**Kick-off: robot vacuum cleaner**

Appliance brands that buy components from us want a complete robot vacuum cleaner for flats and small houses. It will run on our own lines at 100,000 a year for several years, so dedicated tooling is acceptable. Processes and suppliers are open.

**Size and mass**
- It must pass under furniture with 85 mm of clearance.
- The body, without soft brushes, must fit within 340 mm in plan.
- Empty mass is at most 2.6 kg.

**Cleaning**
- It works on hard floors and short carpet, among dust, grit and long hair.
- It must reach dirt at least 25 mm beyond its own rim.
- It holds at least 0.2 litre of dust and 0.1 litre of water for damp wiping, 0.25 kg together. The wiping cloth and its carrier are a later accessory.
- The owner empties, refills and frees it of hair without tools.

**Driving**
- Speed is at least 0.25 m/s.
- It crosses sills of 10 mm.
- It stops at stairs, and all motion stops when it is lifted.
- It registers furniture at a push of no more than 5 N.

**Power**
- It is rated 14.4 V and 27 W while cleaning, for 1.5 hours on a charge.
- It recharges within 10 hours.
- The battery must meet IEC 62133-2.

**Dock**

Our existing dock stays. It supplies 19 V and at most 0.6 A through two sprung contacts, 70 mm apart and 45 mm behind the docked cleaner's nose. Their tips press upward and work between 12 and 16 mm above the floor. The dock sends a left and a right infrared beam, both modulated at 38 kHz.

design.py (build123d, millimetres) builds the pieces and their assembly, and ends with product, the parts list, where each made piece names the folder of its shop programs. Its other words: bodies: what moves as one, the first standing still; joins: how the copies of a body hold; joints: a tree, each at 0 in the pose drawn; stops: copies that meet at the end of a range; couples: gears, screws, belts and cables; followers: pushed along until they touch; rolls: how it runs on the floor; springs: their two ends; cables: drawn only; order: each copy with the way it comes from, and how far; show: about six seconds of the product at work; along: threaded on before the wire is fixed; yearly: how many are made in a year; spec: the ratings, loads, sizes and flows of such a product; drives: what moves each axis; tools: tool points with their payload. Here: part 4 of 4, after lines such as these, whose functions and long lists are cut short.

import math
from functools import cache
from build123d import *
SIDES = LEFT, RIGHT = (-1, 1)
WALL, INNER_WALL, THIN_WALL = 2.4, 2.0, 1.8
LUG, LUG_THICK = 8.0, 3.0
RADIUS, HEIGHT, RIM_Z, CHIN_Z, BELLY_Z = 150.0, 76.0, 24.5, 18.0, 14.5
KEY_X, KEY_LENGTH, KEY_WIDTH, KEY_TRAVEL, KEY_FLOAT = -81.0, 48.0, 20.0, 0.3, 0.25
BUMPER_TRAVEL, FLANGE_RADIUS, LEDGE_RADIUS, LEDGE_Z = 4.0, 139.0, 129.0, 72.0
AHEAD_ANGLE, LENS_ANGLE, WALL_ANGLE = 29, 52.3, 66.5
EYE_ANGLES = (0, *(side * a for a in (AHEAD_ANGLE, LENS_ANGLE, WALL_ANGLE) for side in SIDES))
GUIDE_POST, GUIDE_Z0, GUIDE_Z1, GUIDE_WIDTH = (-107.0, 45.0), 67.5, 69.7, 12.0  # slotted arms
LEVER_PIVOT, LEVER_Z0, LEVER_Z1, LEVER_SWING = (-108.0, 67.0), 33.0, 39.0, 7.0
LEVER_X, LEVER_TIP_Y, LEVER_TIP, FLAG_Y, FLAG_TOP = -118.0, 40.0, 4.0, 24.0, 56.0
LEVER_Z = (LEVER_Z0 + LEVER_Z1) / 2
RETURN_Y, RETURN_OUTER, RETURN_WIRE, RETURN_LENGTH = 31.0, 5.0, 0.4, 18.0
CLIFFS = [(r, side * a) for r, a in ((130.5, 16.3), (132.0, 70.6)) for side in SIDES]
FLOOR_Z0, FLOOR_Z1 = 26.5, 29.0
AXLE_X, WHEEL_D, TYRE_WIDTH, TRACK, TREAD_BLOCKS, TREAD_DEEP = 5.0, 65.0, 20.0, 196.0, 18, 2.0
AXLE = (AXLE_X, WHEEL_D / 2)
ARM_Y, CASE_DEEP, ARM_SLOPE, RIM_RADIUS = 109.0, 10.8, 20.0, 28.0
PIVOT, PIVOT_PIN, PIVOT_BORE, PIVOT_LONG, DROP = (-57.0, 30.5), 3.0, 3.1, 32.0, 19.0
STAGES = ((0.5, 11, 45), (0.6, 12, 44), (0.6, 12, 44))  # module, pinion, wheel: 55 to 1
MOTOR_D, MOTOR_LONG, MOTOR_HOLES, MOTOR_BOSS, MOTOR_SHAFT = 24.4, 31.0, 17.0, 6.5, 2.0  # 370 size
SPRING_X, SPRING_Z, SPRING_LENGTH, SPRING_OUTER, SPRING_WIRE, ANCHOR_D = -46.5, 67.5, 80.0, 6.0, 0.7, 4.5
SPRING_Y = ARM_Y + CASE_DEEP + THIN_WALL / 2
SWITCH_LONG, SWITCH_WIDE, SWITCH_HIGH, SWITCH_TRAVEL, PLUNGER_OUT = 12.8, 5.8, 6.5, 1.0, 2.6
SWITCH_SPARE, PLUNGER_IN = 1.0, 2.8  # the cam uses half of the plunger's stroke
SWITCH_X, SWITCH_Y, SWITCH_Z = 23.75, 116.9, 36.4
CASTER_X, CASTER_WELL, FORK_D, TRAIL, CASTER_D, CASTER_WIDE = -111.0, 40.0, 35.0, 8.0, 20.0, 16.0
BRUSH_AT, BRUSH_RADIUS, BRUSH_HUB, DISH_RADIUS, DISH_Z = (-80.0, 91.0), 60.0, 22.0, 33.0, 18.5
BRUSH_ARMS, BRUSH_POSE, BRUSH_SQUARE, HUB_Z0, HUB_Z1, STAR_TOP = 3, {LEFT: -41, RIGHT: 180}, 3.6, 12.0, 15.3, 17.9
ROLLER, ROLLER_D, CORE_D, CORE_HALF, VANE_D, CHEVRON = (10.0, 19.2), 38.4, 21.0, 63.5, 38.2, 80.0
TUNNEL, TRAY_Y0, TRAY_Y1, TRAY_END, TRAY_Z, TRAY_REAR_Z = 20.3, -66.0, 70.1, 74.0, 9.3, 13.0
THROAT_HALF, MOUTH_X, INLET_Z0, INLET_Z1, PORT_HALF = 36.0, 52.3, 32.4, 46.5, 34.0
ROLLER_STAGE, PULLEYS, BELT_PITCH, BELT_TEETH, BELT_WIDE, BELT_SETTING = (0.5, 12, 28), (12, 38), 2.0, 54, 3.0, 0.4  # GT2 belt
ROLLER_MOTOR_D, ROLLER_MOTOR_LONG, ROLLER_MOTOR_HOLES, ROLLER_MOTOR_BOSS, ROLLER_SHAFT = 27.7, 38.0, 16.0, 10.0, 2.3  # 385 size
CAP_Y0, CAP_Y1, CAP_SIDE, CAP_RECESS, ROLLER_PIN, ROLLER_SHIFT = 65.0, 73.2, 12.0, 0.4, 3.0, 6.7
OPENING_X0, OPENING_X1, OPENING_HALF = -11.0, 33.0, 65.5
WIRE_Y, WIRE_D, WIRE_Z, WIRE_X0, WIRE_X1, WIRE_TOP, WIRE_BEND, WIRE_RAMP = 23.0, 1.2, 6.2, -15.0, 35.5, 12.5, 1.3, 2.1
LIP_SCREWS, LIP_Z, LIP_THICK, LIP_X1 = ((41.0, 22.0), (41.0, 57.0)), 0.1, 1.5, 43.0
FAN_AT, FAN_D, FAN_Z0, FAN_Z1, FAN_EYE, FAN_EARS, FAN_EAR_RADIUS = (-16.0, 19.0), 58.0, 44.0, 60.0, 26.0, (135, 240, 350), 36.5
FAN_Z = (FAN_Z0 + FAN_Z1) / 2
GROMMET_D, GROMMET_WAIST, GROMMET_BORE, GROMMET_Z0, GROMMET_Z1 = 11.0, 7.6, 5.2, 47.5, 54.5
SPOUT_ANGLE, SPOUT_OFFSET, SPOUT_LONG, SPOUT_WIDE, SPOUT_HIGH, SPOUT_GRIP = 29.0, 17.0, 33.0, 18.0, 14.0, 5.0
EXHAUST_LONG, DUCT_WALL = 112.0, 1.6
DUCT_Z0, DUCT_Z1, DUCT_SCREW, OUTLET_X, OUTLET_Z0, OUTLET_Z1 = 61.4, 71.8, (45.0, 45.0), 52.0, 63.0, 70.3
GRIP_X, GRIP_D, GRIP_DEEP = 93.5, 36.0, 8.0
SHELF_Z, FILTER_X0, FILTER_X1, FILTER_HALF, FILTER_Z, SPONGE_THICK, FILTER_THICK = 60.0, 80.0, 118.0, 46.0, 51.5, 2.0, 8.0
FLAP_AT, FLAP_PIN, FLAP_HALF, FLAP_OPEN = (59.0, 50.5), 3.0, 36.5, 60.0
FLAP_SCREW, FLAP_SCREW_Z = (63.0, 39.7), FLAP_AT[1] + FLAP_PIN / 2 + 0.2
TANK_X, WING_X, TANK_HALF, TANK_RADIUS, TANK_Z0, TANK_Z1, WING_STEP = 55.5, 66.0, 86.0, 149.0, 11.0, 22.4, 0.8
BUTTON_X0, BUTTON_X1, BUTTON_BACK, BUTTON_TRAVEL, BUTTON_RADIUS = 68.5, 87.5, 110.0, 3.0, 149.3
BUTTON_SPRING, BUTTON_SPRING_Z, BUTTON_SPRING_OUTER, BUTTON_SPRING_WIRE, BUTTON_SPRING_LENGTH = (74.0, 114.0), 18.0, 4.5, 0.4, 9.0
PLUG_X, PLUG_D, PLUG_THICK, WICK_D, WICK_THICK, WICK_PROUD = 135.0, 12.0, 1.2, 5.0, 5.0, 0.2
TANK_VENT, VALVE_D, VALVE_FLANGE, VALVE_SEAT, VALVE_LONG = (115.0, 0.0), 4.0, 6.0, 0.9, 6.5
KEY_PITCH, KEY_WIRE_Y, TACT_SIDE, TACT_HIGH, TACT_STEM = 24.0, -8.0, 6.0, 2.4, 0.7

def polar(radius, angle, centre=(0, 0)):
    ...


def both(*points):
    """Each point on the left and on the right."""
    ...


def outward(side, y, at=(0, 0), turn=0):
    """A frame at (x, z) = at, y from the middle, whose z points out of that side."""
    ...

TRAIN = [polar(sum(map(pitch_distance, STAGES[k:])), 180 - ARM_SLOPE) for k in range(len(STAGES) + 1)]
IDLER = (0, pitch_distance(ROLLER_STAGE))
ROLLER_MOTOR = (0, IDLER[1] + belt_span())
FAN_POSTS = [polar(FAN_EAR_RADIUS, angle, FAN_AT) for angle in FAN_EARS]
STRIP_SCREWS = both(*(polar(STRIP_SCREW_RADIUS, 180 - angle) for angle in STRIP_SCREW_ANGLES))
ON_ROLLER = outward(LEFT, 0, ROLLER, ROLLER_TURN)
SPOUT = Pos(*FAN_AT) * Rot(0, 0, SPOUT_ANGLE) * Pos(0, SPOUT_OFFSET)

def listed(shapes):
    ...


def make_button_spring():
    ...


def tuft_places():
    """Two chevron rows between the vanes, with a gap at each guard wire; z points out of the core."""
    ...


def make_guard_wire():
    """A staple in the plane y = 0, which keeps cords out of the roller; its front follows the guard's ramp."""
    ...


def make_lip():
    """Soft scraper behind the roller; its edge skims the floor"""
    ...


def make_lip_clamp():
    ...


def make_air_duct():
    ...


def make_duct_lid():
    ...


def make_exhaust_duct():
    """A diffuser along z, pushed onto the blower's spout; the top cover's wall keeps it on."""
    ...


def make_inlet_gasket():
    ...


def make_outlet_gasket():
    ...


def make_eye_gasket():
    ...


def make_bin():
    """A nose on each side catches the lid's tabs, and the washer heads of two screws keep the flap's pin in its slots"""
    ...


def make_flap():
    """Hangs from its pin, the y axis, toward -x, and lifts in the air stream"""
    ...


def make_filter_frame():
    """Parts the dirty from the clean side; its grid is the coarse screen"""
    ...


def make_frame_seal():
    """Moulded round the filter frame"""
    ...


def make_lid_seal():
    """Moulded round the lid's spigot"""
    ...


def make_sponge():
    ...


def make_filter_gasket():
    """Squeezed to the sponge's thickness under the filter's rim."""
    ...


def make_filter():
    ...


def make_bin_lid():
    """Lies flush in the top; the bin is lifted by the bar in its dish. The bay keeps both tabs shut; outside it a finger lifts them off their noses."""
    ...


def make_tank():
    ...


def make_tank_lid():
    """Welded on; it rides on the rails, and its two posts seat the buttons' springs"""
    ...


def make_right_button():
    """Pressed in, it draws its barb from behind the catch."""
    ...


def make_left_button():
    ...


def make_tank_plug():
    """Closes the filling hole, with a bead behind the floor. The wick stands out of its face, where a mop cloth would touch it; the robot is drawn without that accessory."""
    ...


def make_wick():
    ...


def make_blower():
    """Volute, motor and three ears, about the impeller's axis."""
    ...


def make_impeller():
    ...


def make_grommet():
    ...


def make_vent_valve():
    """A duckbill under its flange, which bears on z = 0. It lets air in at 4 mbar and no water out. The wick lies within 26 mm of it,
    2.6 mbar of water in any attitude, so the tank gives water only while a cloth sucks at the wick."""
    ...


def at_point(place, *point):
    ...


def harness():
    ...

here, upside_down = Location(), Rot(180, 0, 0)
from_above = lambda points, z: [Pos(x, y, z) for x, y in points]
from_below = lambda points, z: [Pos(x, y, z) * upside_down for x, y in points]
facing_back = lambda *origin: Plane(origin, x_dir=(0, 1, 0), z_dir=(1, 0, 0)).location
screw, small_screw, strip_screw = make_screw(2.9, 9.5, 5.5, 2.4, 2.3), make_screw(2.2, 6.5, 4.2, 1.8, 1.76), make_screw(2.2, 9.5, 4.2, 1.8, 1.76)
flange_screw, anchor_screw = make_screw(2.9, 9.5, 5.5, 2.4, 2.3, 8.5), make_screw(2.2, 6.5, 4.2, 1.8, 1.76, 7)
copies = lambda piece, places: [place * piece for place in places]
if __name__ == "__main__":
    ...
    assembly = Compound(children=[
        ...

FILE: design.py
        *copies(make_guard_wire(), from_above(both((0, WIRE_Y)), 0)),  # Guard wire
        here * make_lip(),  # Lip-1
        here * make_lip_clamp(),  # Lip clamp-1
        *copies(small_screw, from_below(both(*LIP_SCREWS), TRAY_Z - 0.1)),  # Lip screw

        Pos(*FAN_AT) * make_blower(),  # Blower-1
        Pos(*FAN_AT) * make_impeller(),  # Impeller-1
        *copies(make_grommet(), from_above(FAN_POSTS, GROMMET_Z0)),  # Grommet
        *copies(flange_screw, from_above(FAN_POSTS, GROMMET_Z1 - 0.2)),  # Blower screw
        SPOUT * facing_back(SPOUT_LONG - SPOUT_GRIP, 0, FAN_Z) * make_exhaust_duct(),  # Exhaust duct-1
        Pos(*FAN_AT, FAN_Z1) * make_eye_gasket(),  # Eye gasket-1
        here * make_air_duct(),  # Air duct-1
        here * make_duct_lid(),  # Duct lid-1
        *copies(screw, from_above(both(DUCT_SCREW), DUCT_Z0 + LUG_THICK)),  # Duct screw
        facing_back(MOUTH_X, 0, (INLET_Z0 + INLET_Z1) / 2) * make_inlet_gasket(),  # Inlet gasket-1
        facing_back(OUTLET_X, 0, (OUTLET_Z0 + OUTLET_Z1) / 2) * make_outlet_gasket(),  # Outlet gasket-1

        here * make_bin(),  # Bin-1
        Plane((FLAP_AT[0], 0, FLAP_AT[1]), x_dir=(0, 0, 1), z_dir=(-1, 0, 0)).location * make_flap(),  # Flap-1
        *copies(anchor_screw, from_above(both(FLAP_SCREW), FLAP_SCREW_Z)),  # Flap screw
        here * make_filter_frame(),  # Filter frame-1
        here * make_frame_seal(),  # Frame seal-1
        Pos(0, 0, FILTER_Z) * make_sponge(),  # Sponge-1
        Pos(0, 0, FILTER_Z) * make_filter_gasket(),  # Filter gasket-1
        Pos(0, 0, FILTER_Z + SPONGE_THICK) * make_filter(),  # Filter-1
        here * make_bin_lid(),  # Bin lid-1
        here * make_lid_seal(),  # Lid seal-1
        here * make_tank(),  # Tank-1
        here * make_tank_lid(),  # Tank lid-1
        Pos(*TANK_VENT, TANK_Z1 + THIN_WALL - VALVE_SEAT) * make_vent_valve(),  # Vent valve-1
        here * make_left_button(),  # Left button-1
        here * make_right_button(),  # Right button-1
        *copies(make_button_spring(), [outward(side, BUTTON_SPRING[1], (BUTTON_SPRING[0], BUTTON_SPRING_Z)) for side in SIDES]),  # Button spring
        here * make_tank_plug(),  # Tank plug-1
        Pos(PLUG_X, 0, TANK_Z0 - PLUG_THICK - WICK_PROUD) * make_wick(),  # Wick-1
    ])


# ---------------------------------------------------------------- product

UP, DOWN, FORE, AFT = [0, 0, 1], [0, 0, -1], [-1, 0, 0], [1, 0, 0]
WHITE, DARK, GREY, BLACK, NATURAL, ORANGE, SMOKED = "#f1f1ee plastic", "#414341 plastic", "#8c8f8c plastic", "#1d1e1e plastic", "#e9e4d4 plastic", "#c8642a plastic", "#5c5e5c clear plastic"


def made(name, material, finish, folder=None, **more):
    return {name: {"folder": folder or name.lower().replace(" ", "_"), "material": material, "finish": finish, **more}}


def bought(names, what, **more):
    return {name: {"bought": what, **more} for name in listed(names)}


def numbers(name, *which):
    return [f"{name}-{k}" for k in which]


def each(name, count):
    return numbers(name, *range(1, count + 1))


def put(names, way=None, travel=40, **more):
    return {"put": listed(names), **({"from": way, "travel": travel} if way else {}), **more}


def group(name, steps, way=None, travel=60, **more):
    return [{"group": name, "steps": steps}, put(f"@{name}", way, travel, **more)]


def hinge(name, on, at, axis, **more):
    return {"name": name, "type": "hinge", "on": on, "moves": more.pop("moves", name), "at": list(at), "axis": axis, **more}


def slide(name, on, at, axis, travel, **more):
    return {"name": name, "type": "slide", "on": on, "moves": name, "at": list(at), "axis": axis, "range": travel, **more}


def face_threads(d, pitch, span, way):
    return [{"male": False, "d": d, "pitch": pitch, "from": [side * span / 2, 0, 0], "to": [side * span / 2, 0, way * 5]} for side in SIDES]


def one_side(hand, s, n):
    """Bodies, joints and steps of the wheel module, side brush, bumper lever and tank button on one side; n numbers its copies."""
    Hand, out, inward, rolling = hand.title(), [0, s, 0], [0, -s, 0], [0, -1, 0]
    my = lambda name, count=1: numbers(name, *range((n - 1) * count + 1, n * count + 1)) if count > 1 else f"{name}-{n}"
    arm, cover, housing, lever, button = (f"{Hand} {name}-1" for name in ("arm", "gear cover", "housing", "lever", "button"))
    axis_at = lambda k: (AXLE[0] + TRAIN[k][0], s * ARM_Y, AXLE[1] + TRAIN[k][1])
    trains = [f"{hand} {name}" for name in ("rotor", "first gear", "second gear", "wheel")]
    gears = [my(name) for name in ("Motor pinion", "First gear", "Second gear", "Output gear")]
    return {
        "bodies": {f"{hand} arm": [arm, cover, my("Wheel motor"), my("Wheel bearing outer"), *my("Gear cover screw", 3), *my("Wheel motor screw", 2), *my("Gear pin", 2)],
                   trains[0]: [my("Wheel rotor"), gears[0]], trains[1]: [gears[1]], trains[2]: [gears[2]],
                   trains[3]: [gears[3], my("Wheel bearing inner"), my("Wheel hub"), my("Tyre"), my("Hub screw")], f"{hand} drop switch": [my("Drop plunger")],
                   f"{hand} brush": [my("Brush shaft"), my("Brush hub"), my("Brush star"), *my("Tuft", BRUSH_ARMS)], f"{hand} lever": [lever], f"{hand} button": [button]},
        "joins": [[my("Wheel bearing outer"), arm, "press"], [my("Wheel bearing inner"), gears[3], "press"], [gears[0], my("Wheel rotor"), "press"],
                  *([pin, arm, "press"] for pin in my("Gear pin", 2)),  # a light fit that only stands them up; blind holes at both ends hold them
                  [my("Tyre"), my("Wheel hub"), "overmould"], [my("Brush hub"), my("Brush shaft"), "snap"],
                  *([my("Brush star"), insert, "overmould"] for insert in (my("Brush hub"), *my("Tuft", BRUSH_ARMS))),
                  [my("Charging pad"), "Bottom cover-1", "stake"],  # its two tabs are folded over
                  [my("Bumper lens"), "Window-1", "glue"], [my("Guard wire"), "Guard-1", "glue"], [my("Tact switch"), "Key board-1", "solder"], [my("Light barrier"), "Main board-1", "solder"]],
        "joints": [hinge(f"{hand} suspension", "frame", (PIVOT[0], s * TRACK / 2, PIVOT[1]), [0, 1, 0], moves=f"{hand} arm", range=[0, DROP], holds_by="load", lifted=True),
                   *(hinge(name, f"{hand} arm", axis_at(k), rolling) for k, name in enumerate(trains)),
                   slide(f"{hand} drop switch", "frame", (SWITCH_X, s * SWITCH_Y, SWITCH_Z), FORE, [-SWITCH_SPARE, SWITCH_TRAVEL]),
                   hinge(f"{hand} brush", "frame", (BRUSH_AT[0], s * BRUSH_AT[1], HUB_Z1), [0, 0, s]),
                   hinge(f"{hand} lever", "frame", (LEVER_PIVOT[0], s * LEVER_PIVOT[1], LEVER_Z), [0, 0, s], range=[0, LEVER_SWING]),
                   slide(f"{hand} button", "tank", (BUTTON_SPRING[0], s * BUTTON_SPRING[1], BUTTON_SPRING_Z), inward, [0, BUTTON_TRAVEL])],
        "stops": [{"joint": f"{hand} suspension", "at": 0, "between": [arm, housing]}, {"joint": f"{hand} suspension", "at": DROP, "between": [arm, "Chassis-1"]},
                  {"joint": f"{hand} button", "at": 0, "between": [button, "Tank lid-1"]}, {"joint": f"{hand} button", "at": BUTTON_TRAVEL, "between": [button, "Tank-1"]}],
        "couples": [{"follows": trains[k], "drive": trains[k + 1], "ratio": -STAGES[k][2] / STAGES[k][1], "between": gears[k:k + 2]} for k in (2, 1, 0)],
        "followers": [{"joint": f"{hand} lever", "between": [lever, "Bumper-1"], "toward": -1}, {"joint": f"{hand} drop switch", "between": [my("Drop plunger"), arm], "toward": 1}],
        "springs": [{"copy": my("Suspension spring"), "from": [f"{hand} arm", [SPRING_X, s * SPRING_Y, SPRING_Z]], "to": ["frame", [SPRING_X + SPRING_LENGTH, s * SPRING_Y, SPRING_Z]]},
                    {"copy": my("Return spring"), "from": [f"{hand} lever", [LEVER_X + 1.8, s * RETURN_Y, LEVER_Z]], "to": ["frame", [LEVER_X + 1.8 + RETURN_LENGTH, s * RETURN_Y, LEVER_Z]]},
                    {"copy": my("Button spring"), "from": ["tank", [BUTTON_SPRING[0], s * BUTTON_SPRING[1], BUTTON_SPRING_Z]],
                     "to": [f"{hand} button", [BUTTON_SPRING[0], s * (BUTTON_SPRING[1] + BUTTON_SPRING_LENGTH), BUTTON_SPRING_Z]]}],
        # 2.5 mN m at 4,850 rpm, and 10 mN m at the bridge's 0.49 A, through 55 to 1 at 75 %; the brush gearmotors are rated at their output
        "drives": [{"joint": trains[3], "by": [my("Wheel motor"), my("Wheel rotor")], "rated": 0.1, "peak": 0.4, "speed": 528},
                   {"joint": f"{hand} brush", "by": [my("Brush gearmotor"), my("Brush shaft")], "rated": 0.03, "peak": 0.12, "speed": 900}],
        "modules": [*group(f"{hand} wheel module", [
            put(arm), put([my("Wheel bearing outer"), my("Wheel bearing inner")], inward), put([my("Wheel motor"), my("Wheel rotor")], inward), put(my("Wheel motor screw", 2), out),
            put(gears[0], out), put(my("Gear pin", 2), out), put([gears[1], gears[3]], out), put(gears[2], out), put(cover, out), put(my("Gear cover screw", 3), out),
            *group(f"{hand} tyred wheel", [put(my("Wheel hub")), put(my("Tyre"), out)], inward), put(my("Hub screw"), inward), put(my("Pivot pin"), inward)], UP),
            put([my("Drop switch"), my("Drop plunger")], UP), put(housing, UP, 60), put(each("Housing screw", 6)[n - 1::2], UP), put(my("Suspension spring"), UP), put(my("Anchor screw"), UP),
            *group(f"{hand} sprung lever", [put(lever), put(my("Return spring"), AFT)], UP), put([my("Brush gearmotor"), my("Brush shaft")], UP)],
        "brush": group(f"{hand} side brush", [put(my("Brush hub")), put(my("Tuft", BRUSH_ARMS), DOWN), put(my("Brush star"), UP)], DOWN, 30),
    }


left, right = one_side("left", LEFT, 1), one_side("right", RIGHT, 2)
of_both = lambda part: left[part] + right[part]
ROLLER_TUFTS = each("Roller tuft", len(tuft_places()))
tapped = lambda d, pitch, long: [{"male": True, "d": d, "pitch": -pitch, "from": [0, 0, 0], "to": [0, 0, -long]}]

ROBOT_STEPS = [put("Chassis-1"), put(each("Cliff board", 4), DOWN), put(each("Cliff screw", 4), DOWN), put("Speaker-1", UP),
               put("Caster fork-1", DOWN), put("Caster screw-1", UP), *group("caster roller", [put("Caster roller-1"), put("Caster pin-1", [0, 1, 0])], DOWN),
               put("Nose weight-1", UP), put(each("Weight screw", 2), UP), *of_both("modules"), put(each("Lever screw", 2), UP), put(each("Gearmotor screw", 4), DOWN),
               *group("brush tray", [put("Drive case-1"), put(["Drive bearing outer-1", "Drive bearing inner-1"], [0, -1, 0]), put(["Roller motor-1", "Roller rotor-1"], [0, 1, 0]),
                                     put(each("Roller motor screw", 2) + ["Idler pin-1", "Roller gear-1"], [0, -1, 0]), put("Felt washer-1", [0, 1, 0]), put(["Idler-1", "Motor pulley-1"], [0, -1, 0]),
                                     put("Belt-1", [0, -1, 0]), put("Drive cover-1", [0, -1, 0]), put(each("Drive cover screw", 3), [0, -1, 0]),
                                     put("Tray-1", path=[[0, 50, 0]]), put(each("Case screw", 2), [0, -1, 0]), put("Inlet gasket-1", AFT)], UP, 80),
               put(each("Tray screw", 4), UP),
               *group("blower", [put(["Blower-1", "Impeller-1"]), put(each("Grommet", 3), UP), put("Eye gasket-1", UP), put("Exhaust duct-1", [*polar(1, SPOUT_ANGLE), 0])], UP), put(each("Blower screw", 3), UP),
               *group("duct", [put("Air duct-1"), put("Duct lid-1", UP), put("Outlet gasket-1", AFT)], UP), put(each("Duct screw", 2), UP),
               *group("main board", [put("Main board-1"), put(each("Light barrier", 2), DOWN)], UP), put(each("Board screw", 4), UP),
               *group("bumper", [put("Bumper-1"), put("Window-1", FORE, 160), *(put(f"Bumper lens-{n}", [*polar(1, -s * LENS_ANGLE), 0]) for n, s in ((1, LEFT), (2, RIGHT)))], UP, 80), put(each("Guide screw", 2), UP),
               *group("sensor strip", [put("Bumper strip-1"), put(each("Eye board", len(EYE_ANGLES)) + each("Beacon board", 2), UP),
                                       *(put(baffle, [*polar(1, 180 - angle), 0]) for baffle, angle in zip(each("Eye baffle", len(EYE_ANGLES)), EYE_ANGLES))], DOWN, 70), put(each("Strip screw", len(STRIP_SCREWS)), DOWN),
               *group("top", [put("Top cover-1"), put(each("Key", 2), DOWN),
                              *group("keys", [put("Key board-1"), *(put([f"Tact switch-{n}", f"Tact stem-{n}"], UP) for n in (1, 2))], DOWN), put(each("Key board screw", 2), DOWN)], UP, 70),
               put(each("Top screw", 4), DOWN, 50), put(["Battery-1", "Battery plug-1", "Dock plug-1"], DOWN, 50),
               *group("underside", [put("Bottom cover-1"), put(each("Cliff lens", 2 * len(CLIFFS)) + ["Battery pad-1"], UP), put(each("Charging pad", 2) + ["Label-1"], DOWN)], DOWN), put(each("Bottom screw", 6), DOWN),
               *of_both("brush"),
               *group("roller", [put("Roller core-1"), put("Vanes-1", [0, 1, 0], 140), *(put(tuft, list(Plane(ON_ROLLER * place).z_dir), 15) for tuft, place in zip(ROLLER_TUFTS, tuft_places())),
                                 put("Roller plug-1", [0, 1, 0]), put("Roller pin-1", [0, 1, 0]),
                                 *group("cap", [put("Roller cap-1"), put(["Cap bearing outer-1", "Cap bearing inner-1"], [0, -1, 0]), put("Cap felt-1", [0, -1, 0])], [0, 1, 0])], path=[[0, ROLLER_SHIFT, 0], [0, 0, -50]]),
               *group("guard", [put("Guard-1"), put("Lip-1", UP), put("Lip clamp-1", UP), put(each("Lip screw", 4) + each("Guard wire", 2), DOWN)], DOWN),
               *group("bin", [put("Bin-1"), put("Flap-1", UP, 50), put(each("Flap screw", 2), UP), *group("filter frame", [put("Filter frame-1"), put("Frame seal-1", UP)], UP), put("Filter gasket-1", UP), put("Sponge-1", UP),
                              put("Filter-1", UP), *group("lid", [put("Bin lid-1"), put("Lid seal-1", DOWN)], UP)], UP)]
TANK_STEPS = [put("Tank-1"), put(["Left button-1", "Right button-1"], UP), put(each("Button spring", 2), UP), put("Tank lid-1", UP), put("Vent valve-1", UP), *group("plug", [put("Tank plug-1"), put("Wick-1", UP)], DOWN)]

product = {
    "name": "Robot vacuum cleaner",
    "yearly": 100000,
    "pieces": {name: entry for entries in (
        made("Chassis", "ABS", WHITE), made("Top cover", "ABS", WHITE), made("Bottom cover", "ABS", DARK), made("Label", "PET", "#d5d6d2 plastic"), made("Key", "ABS", WHITE),
        made("Charging pad", "brass C260", "nickel", set=True), made("Battery pad", "foam", BLACK),
        made("Cliff lens", "PC", "#6a6c6a plastic"), made("Bumper lens", "PC", "#2b2542 plastic"), made("Eye baffle", "foam", BLACK), made("Nose weight", "mild steel S235", "zinc steel"),
        made("Cliff board", "FR4", "black", "pair_board"), made("Eye board", "FR4", "black", "pair_board"), made("Beacon board", "FR4", "black"), made("Key board", "FR4", "green"), made("Main board", "FR4", "green"),
        made("Bumper", "ABS", WHITE), made("Bumper strip", "ABS", WHITE), made("Window", "PC", "#0b0b0c plastic"), made("Return spring", "spring steel", "steel"),
        *(made(f"{hand} {name}", material, finish) for hand in ("Left", "Right") for name, material, finish in (
            ("lever", "acetal (POM)", BLACK), ("arm", "PA6-GF30", DARK), ("gear cover", "PA6-GF30", DARK), ("housing", "ABS", BLACK), ("button", "acetal (POM)", "#cfd0cc plastic"))),
        made("Motor pinion", "acetal (POM)", NATURAL), made("First gear", "PA6", NATURAL), made("Second gear", "acetal (POM)", NATURAL), made("Output gear", "PA6", NATURAL),
        made("Wheel hub", "ABS", "#5f615f plastic"), made("Tyre", "TPE", "#3a3b3a rubber"), made("Suspension spring", "spring steel", "steel"),
        made("Caster fork", "acetal (POM)", "#333433 plastic"), made("Caster roller", "PA6", DARK), made("Brush hub", "acetal (POM)", WHITE), made("Brush star", "TPE", WHITE),
        made("Tray", "ABS", BLACK), made("Drive case", "PA6-GF30", BLACK), made("Drive cover", "PA6-GF30", BLACK), made("Motor pulley", "acetal (POM)", NATURAL),
        made("Idler", "PA6", NATURAL), made("Roller gear", "acetal (POM)", NATURAL), made("Felt washer", "felt", GREY), made("Cap felt", "felt", GREY),
        made("Roller core", "ABS", ORANGE), made("Roller plug", "ABS", ORANGE), made("Vanes", "TPE", ORANGE), made("Roller cap", "ABS", GREY),
        made("Guard", "ABS", GREY), made("Guard wire", "stainless steel 304", "stainless steel"), made("Lip", "TPE", ORANGE), made("Lip clamp", "ABS", GREY),
        made("Exhaust duct", "ABS", GREY), made("Air duct", "ABS", GREY), made("Duct lid", "ABS", GREY),
        made("Eye gasket", "foam", BLACK), made("Inlet gasket", "foam", BLACK), made("Outlet gasket", "foam", BLACK),
        made("Bin", "PC", SMOKED), made("Flap", "PP", GREY), made("Filter frame", "ABS", GREY), made("Frame seal", "TPE", ORANGE), made("Sponge", "foam", BLACK),
        made("Filter gasket", "foam", GREY), made("Bin lid", "ABS", WHITE), made("Lid seal", "TPE", ORANGE),
        made("Tank", "PC", SMOKED), made("Tank lid", "PC", SMOKED), made("Button spring", "stainless steel 304", "stainless steel"), made("Tank plug", "TPE", "#555755 rubber"), made("Wick", "felt", GREY),

        bought([f"{name} screw" for name in ("Top", "Bottom", "Board", "Hub", "Housing", "Tray", "Case", "Duct")], "TAPPING 2.9x9.5"),
        bought([f"{name} screw" for name in ("Cliff", "Key board", "Gear cover", "Drive cover", "Lip")], "TAPPING 2.2x6.5"), bought("Strip screw", "TAPPING 2.2x9.5"), bought("Weight screw", "TAPPING 2.9x25"),
        bought([f"{name} screw" for name in ("Guide", "Lever", "Caster", "Blower")], "washer-head tapping screw 2.9 x 9.5", material="steel", finish="zinc steel", threads=tapped(2.9, 1.3, 9.5)),
        bought("Anchor screw", "washer-head tapping screw 2.2 x 6.5", material="steel", finish="zinc steel", threads=tapped(2.2, 1, 6.5)),
        bought("Flap screw", "stainless washer-head tapping screw 2.2 x 6.5", material="stainless steel 304", finish="stainless steel", threads=tapped(2.2, 1, 6.5)),
        bought("Wheel motor screw", "ISO7045 M3x5"), bought("Gearmotor screw", "ISO7045 M3x6"), bought("Roller motor screw", "ISO7045 M2.5x5"),  # all with a thread-locking patch
        bought("Gear pin", "ISO2338 2x12"), bought("Idler pin", "ISO2338 2x16"), bought("Pivot pin", "ISO2338 3x32"), bought("Caster pin", "ISO2338 3x24"),
        bought("Roller pin", "half-knurled pin 3 x 14", material="steel", finish="zinc steel"),
        *(bought([f"{name} bearing outer", f"{name} bearing inner"], f"BEARING {size}") for name, size in (("Wheel", 688), ("Drive", 686), ("Cap", 683))),
        *(entry for fixed, moving, what, grams, more in (
            ("Wheel motor", "Wheel rotor", "brushed DC motor 370, 14.4 V 3 W, with knurled shaft and Hall encoder", (55, 3), {"finish": "zinc steel", "threads": face_threads(3, 0.5, MOTOR_HOLES, -1)}),
            ("Roller motor", "Roller rotor", "brushed DC motor 385, 14.4 V 10 W, with knurled shaft", (76, 1.7), {"finish": "zinc steel", "threads": face_threads(2.5, 0.45, ROLLER_MOTOR_HOLES, -1)}),
            ("Brush gearmotor", "Brush shaft", "geared DC motor 25 mm, 45:1, 14.4 V 1.5 W, with square snap-on shaft", (62, 3), {"finish": "zinc steel", "threads": face_threads(3, 0.5, MOTOR_HOLES, 1)}),
            ("Blower", "Impeller", "blower with brushless motor 14.4 V 20 W, driver and speed signal", (100, 20), {"finish": BLACK}),
            ("Drop switch", "Drop plunger", "sprung plunger microswitch 30 V 0.1 A, long stroke of 2 mm, trips at 0.5", (0.6, 0.1), {"finish": BLACK}),
            ("Tact switch", "Tact stem", "tactile switch 6 x 6, 24 V 50 mA", (0.2, 0.05), {"finish": BLACK}))
          for entry in (bought(fixed, what, grams=grams[0], **more), bought(moving, what, grams=grams[1], finish=more["finish"]))),
        bought("Battery", "lithium-ion battery pack 4S 18650, 14.4 V 3000 mAh, with protection board and thermistor", grams=200, finish="#2a62c8 plastic"),
        bought("Battery plug", "Micro-Fit 3.0 wire-to-wire connector, 3 poles, 5 A", grams=3, finish=BLACK),
        bought("Dock plug", "Micro-Fit 3.0 wire-to-wire connector, 2 poles, 5 A", grams=2, finish=BLACK),
        bought("Vent valve", "silicone duckbill valve 4 mm, opens at 4 mbar", material="silicone", finish="#b8442c rubber", grams=0.1),
        bought("Light barrier", "slotted photointerrupter ITR9608, 5 mm gap", grams=0.8, finish=BLACK),
        bought("Speaker", "loudspeaker 23 mm, 8 ohm 1 W", grams=5, finish=BLACK),
        bought("Belt", "GT2 timing belt 108 x 3", material="rubber", finish="black rubber", grams=0.6),
        bought("Grommet", "rubber grommet 11 x 7", material="rubber", finish="black rubber", grams=0.5),
        bought("Tuft", "nylon bristle tuft 38 mm", material="PA6", finish=WHITE, grams=0.3, flexible=True),  # filaments of 0.2 mm, drawn as one bundle
        bought("Roller tuft", "nylon bristle tuft 12 mm, with wire staple", material="PA6", finish=BLACK, grams=0.04),
        bought("Filter", "pleated HEPA filter element 92 x 38 x 8", material="paper", finish="white paper", grams=7),
    ) for name, entry in entries.items()},

    "bodies": {"frame": ["Chassis-1"], **left["bodies"], **right["bodies"],
               "bumper": ["Bumper-1", "Window-1", "Bumper strip-1", *each("Bumper lens", 2), *each("Eye board", len(EYE_ANGLES)), *each("Eye baffle", len(EYE_ANGLES)), *each("Beacon board", 2),
                          *each("Strip screw", len(STRIP_SCREWS))],
               "caster": ["Caster fork-1", "Caster pin-1", "Caster screw-1"], "caster roller": ["Caster roller-1"],
               "roller": ["Roller core-1", "Roller plug-1", "Vanes-1", *ROLLER_TUFTS, "Roller pin-1", "Cap bearing inner-1", "Roller gear-1", "Drive bearing inner-1"],
               "idler": ["Idler-1"], "roller rotor": ["Roller rotor-1", "Motor pulley-1"], "fan": ["Impeller-1"],
               "start key": ["Key-1", "Tact stem-1"], "home key": ["Key-2", "Tact stem-2"],
               "bin": ["Bin-1", *each("Flap screw", 2), "Filter frame-1", "Frame seal-1", "Sponge-1", "Filter gasket-1", "Filter-1", "Bin lid-1", "Lid seal-1"], "flap": ["Flap-1"],
               "tank": ["Tank-1", "Tank lid-1", "Vent valve-1", "Tank plug-1", "Wick-1", *each("Button spring", 2)]},
    "joins": [*of_both("joins"), ["Label-1", "Bottom cover-1", "glue"], ["Battery pad-1", "Bottom cover-1", "glue"], ["Speaker-1", "Chassis-1", "glue"], ["Window-1", "Bumper-1", "glue"],
              *([lens, "Bottom cover-1", "glue"] for lens in each("Cliff lens", 2 * len(CLIFFS))), *([board, "Bumper strip-1", "glue"] for board in each("Eye board", len(EYE_ANGLES)) + each("Beacon board", 2)),
              *([f"Eye baffle-{n}", f"Eye board-{n}", "glue"] for n in range(1, len(EYE_ANGLES) + 1)), *([tuft, "Roller core-1", "press"] for tuft in ROLLER_TUFTS),
              ["Caster pin-1", "Caster fork-1", "snap"], ["Motor pulley-1", "Roller rotor-1", "press"],
              ["Idler pin-1", "Drive case-1", "press"],  # a light fit; blind holes at both ends hold it
              ["Drive bearing outer-1", "Drive case-1", "press"], ["Drive bearing inner-1", "Roller gear-1", "press"], ["Cap bearing outer-1", "Roller cap-1", "press"], ["Cap bearing inner-1", "Roller pin-1", "press"],
              ["Felt washer-1", "Drive case-1", "glue"], ["Cap felt-1", "Roller cap-1", "glue"], ["Vanes-1", "Roller core-1", "overmould"], ["Roller plug-1", "Roller core-1", "glue"], ["Roller pin-1", "Roller plug-1", "press"], ["Guard-1", "Bottom cover-1", "snap"],
              ["Exhaust duct-1", "Blower-1", "press"], ["Duct lid-1", "Air duct-1", "weld"], ["Eye gasket-1", "Blower-1", "glue"], ["Inlet gasket-1", "Tray-1", "glue"], ["Outlet gasket-1", "Air duct-1", "glue"],
              ["Frame seal-1", "Filter frame-1", "overmould"], ["Lid seal-1", "Bin lid-1", "overmould"], ["Filter gasket-1", "Filter frame-1", "glue"], ["Bin lid-1", "Bin-1", "snap"],
              ["Tank lid-1", "Tank-1", "weld"], ["Vent valve-1", "Tank lid-1", "press"], ["Tank plug-1", "Tank-1", "press"], ["Wick-1", "Tank plug-1", "press"]],
    "joints": [slide("tank", "frame", (TANK_X, 0, TANK_Z1), AFT, [0, 100], comes_out=True, after={"left button": BUTTON_TRAVEL, "right button": BUTTON_TRAVEL}),
               slide("bumper", "frame", (GUIDE_POST[0], 0, GUIDE_Z0), AFT, [0, BUMPER_TRAVEL]),  # its slots also let it yaw, so that a hit on one side trips that side's lever
               *of_both("joints"),
               hinge("caster", "frame", (CASTER_X, 0, FLOOR_Z1), UP), hinge("caster roller", "caster", (CASTER_X + TRAIL, 0, CASTER_D / 2), [0, -1, 0]),
               *(hinge(name, "frame", (ROLLER[0], y, ROLLER[1] + at[1]), [0, -1, 0]) for name, y, at in (("roller", 0, (0, 0)), ("idler", TRAY_Y0, IDLER), ("roller rotor", TRAY_Y0, ROLLER_MOTOR))),
               hinge("fan", "frame", (*FAN_AT, FAN_Z), DOWN),
               *(slide(name, "frame", (KEY_X + way * KEY_PITCH / 2, 0, HEIGHT), DOWN, [0, KEY_TRAVEL], holds_by=[f"Tact stem-{n}", f"Tact switch-{n}"]) for name, way, n in (("start key", -1, 1), ("home key", 1, 2))),
               slide("bin", "frame", (GRIP_X, 0, FLOOR_Z1), UP, [0, 55], loose=True), hinge("flap", "bin", (FLAP_AT[0], 0, FLAP_AT[1]), [0, -1, 0], range=[0, FLAP_OPEN], holds_by="load")],
    "stops": [*of_both("stops"), *({"joint": "bumper", "at": at, "between": ["Bumper-1", "Chassis-1"]} for at in (0, BUMPER_TRAVEL))],
    "couples": [*of_both("couples"), {"follows": "idler", "drive": "roller", "ratio": -ROLLER_STAGE[2] / ROLLER_STAGE[1], "between": ["Idler-1", "Roller gear-1"]},
                {"follows": "roller rotor", "drive": "idler", "between": ["Motor pulley-1", "Idler-1"], "belt": "Belt-1"}],
    "followers": of_both("followers"),
    "springs": of_both("springs"),
    "rolls": {"along": FORE, "wheels": [["left wheel", "Tyre-1"], ["right wheel", "Tyre-2"], ["caster roller", "Caster roller-1"]]},
    # The roller's motor gives 8 mN m at 8,900 rpm, and 19 mN m at its cut-off, through 7.4 to 1 at 80 %
    "drives": [*of_both("drives"), {"joint": "roller", "by": ["Roller motor-1", "Roller rotor-1"], "rated": 0.045, "peak": 0.11, "speed": 7200},
               {"joint": "fan", "by": ["Blower-1", "Impeller-1"], "rated": 0.009, "peak": 0.015, "speed": 90000}],
    "tools": [{"on": "Bin-1", "at": [GRIP_X, 0, FLOOR_Z1], "payload_kg": 0.25}],

    # Rails:
    #   CELLS 14.4 V (12 to 16.8), from the pack through its plug and a 5 A fuse; with the robot off, nothing but the idle charger hangs on it
    #   VBAT, from CELLS through the drive switch (a P-MOSFET), for all six motors: 1.9 A cleaning with the blower at half power, 4.4 A at the drivers' limits.
    #     It is on only while the controller asks, both drop switches are pressed and the start key is not
    #   DOCK 19 V, 0.6 A, from the two charging pads through their plug
    #   SYS, through a diode each from DOCK, and from CELLS behind the power latch: either key closes the latch, and the controller holds it and lets go at a long press,
    #     a low pack or a watchdog reset. On the dock, a step-down charger makes 16.8 V and 0.5 A of SYS for CELLS, without the controller:
    #     it trickles a flat pack, tapers, ends the charge and watches the pack's thermistor
    #   +5V 0.7 A, step-down converter from SYS: speaker, the pulsed infrared emitters and light barriers, and the 3.3 V regulator
    #   +3V3 0.25 A, linear regulator: controller, gyro, radio, encoders, beacon receivers and inputs
    # Loads and inputs, each on its own keyed socket of the main board (SOCKETS):
    #   wheel motor and encoder, 2: H-bridge limited to 0.49 A, which brakes by shorting the motor; six-core lead with a loop for the arm's drop
    #   roller motor: low-side MOSFET with shunt and freewheel diode, 0.7 A, cut off by the controller at 1.6 A; two leads
    #   brush gearmotor, 2: low-side MOSFET with shunt and diode, 0.1 A, cut off by the controller at 0.3 A, and a resettable fuse; two leads each
    #   blower: VBAT, 1.4 A at full power, with speed command and speed signal; four-core lead
    #   drop switch, 2: two-core lead; it opens when its wheel hangs 17 mm down, and that opens the drive switch
    #   cliff boards, 4, and eye boards, 7: three-core lead (emitter, signal, ground), with slack for the bumper; beacon boards, 2: three-core lead (+3V3, signal, ground)
    #     The cliff and eye leads end in JST SH plugs (1.0 pitch), the beacon leads in Molex PicoBlade plugs (1.25 pitch), so that neither fits the other's sockets
    #   bumper levers, 2: slotted light barriers under the main board; keys: three-core lead; speaker: two-core lead
    "cables": harness(),

    "order": [*group("tank", TANK_STEPS), *group("robot", ROBOT_STEPS, FORE, 110, aside={"Left button-1": [0, BUTTON_TRAVEL, 0], "Right button-1": [0, -BUTTON_TRAVEL, 0]})],

    "show": [{"move": {"roll": 260, "left brush": 1080, "right brush": 1080, "roller": 2160, "fan": 3600, "flap": FLAP_OPEN}, "seconds": 3, "steady": True},
             {"move": {"bumper": BUMPER_TRAVEL}, "seconds": 0.3},
             {"move": {"bumper": 0, "roll": 120, "caster": 180, "left brush": 1620, "right brush": 1620, "roller": 3240, "fan": 5400}, "seconds": 1.5, "steady": True},
             {"move": {"roll": 220, "caster": 360, "left brush": 2160, "right brush": 2160, "roller": 4320, "fan": 7200}, "seconds": 1.4, "steady": True}],
    "spec": {"size": [302, None, HEIGHT], "grams": 2300,
             "volts": 14.4, "watts": 27, "run_hours": 1.5,
             "flows": [{"of": "air", "bar": 0.02, "in": [OPENING_X1 + 4, 0, 26], "out": [GRIP_X, 0, 41], "open": {"flap": FLAP_OPEN}, "bore": 6},
                       {"of": "air", "bar": 0.02, "in": [FILTER_X0 + 10, 30, 67], "out": list(at_point(SPOUT, SPOUT_LONG + EXHAUST_LONG - 10, 0, FAN_Z)), "bore": 5}]},
}
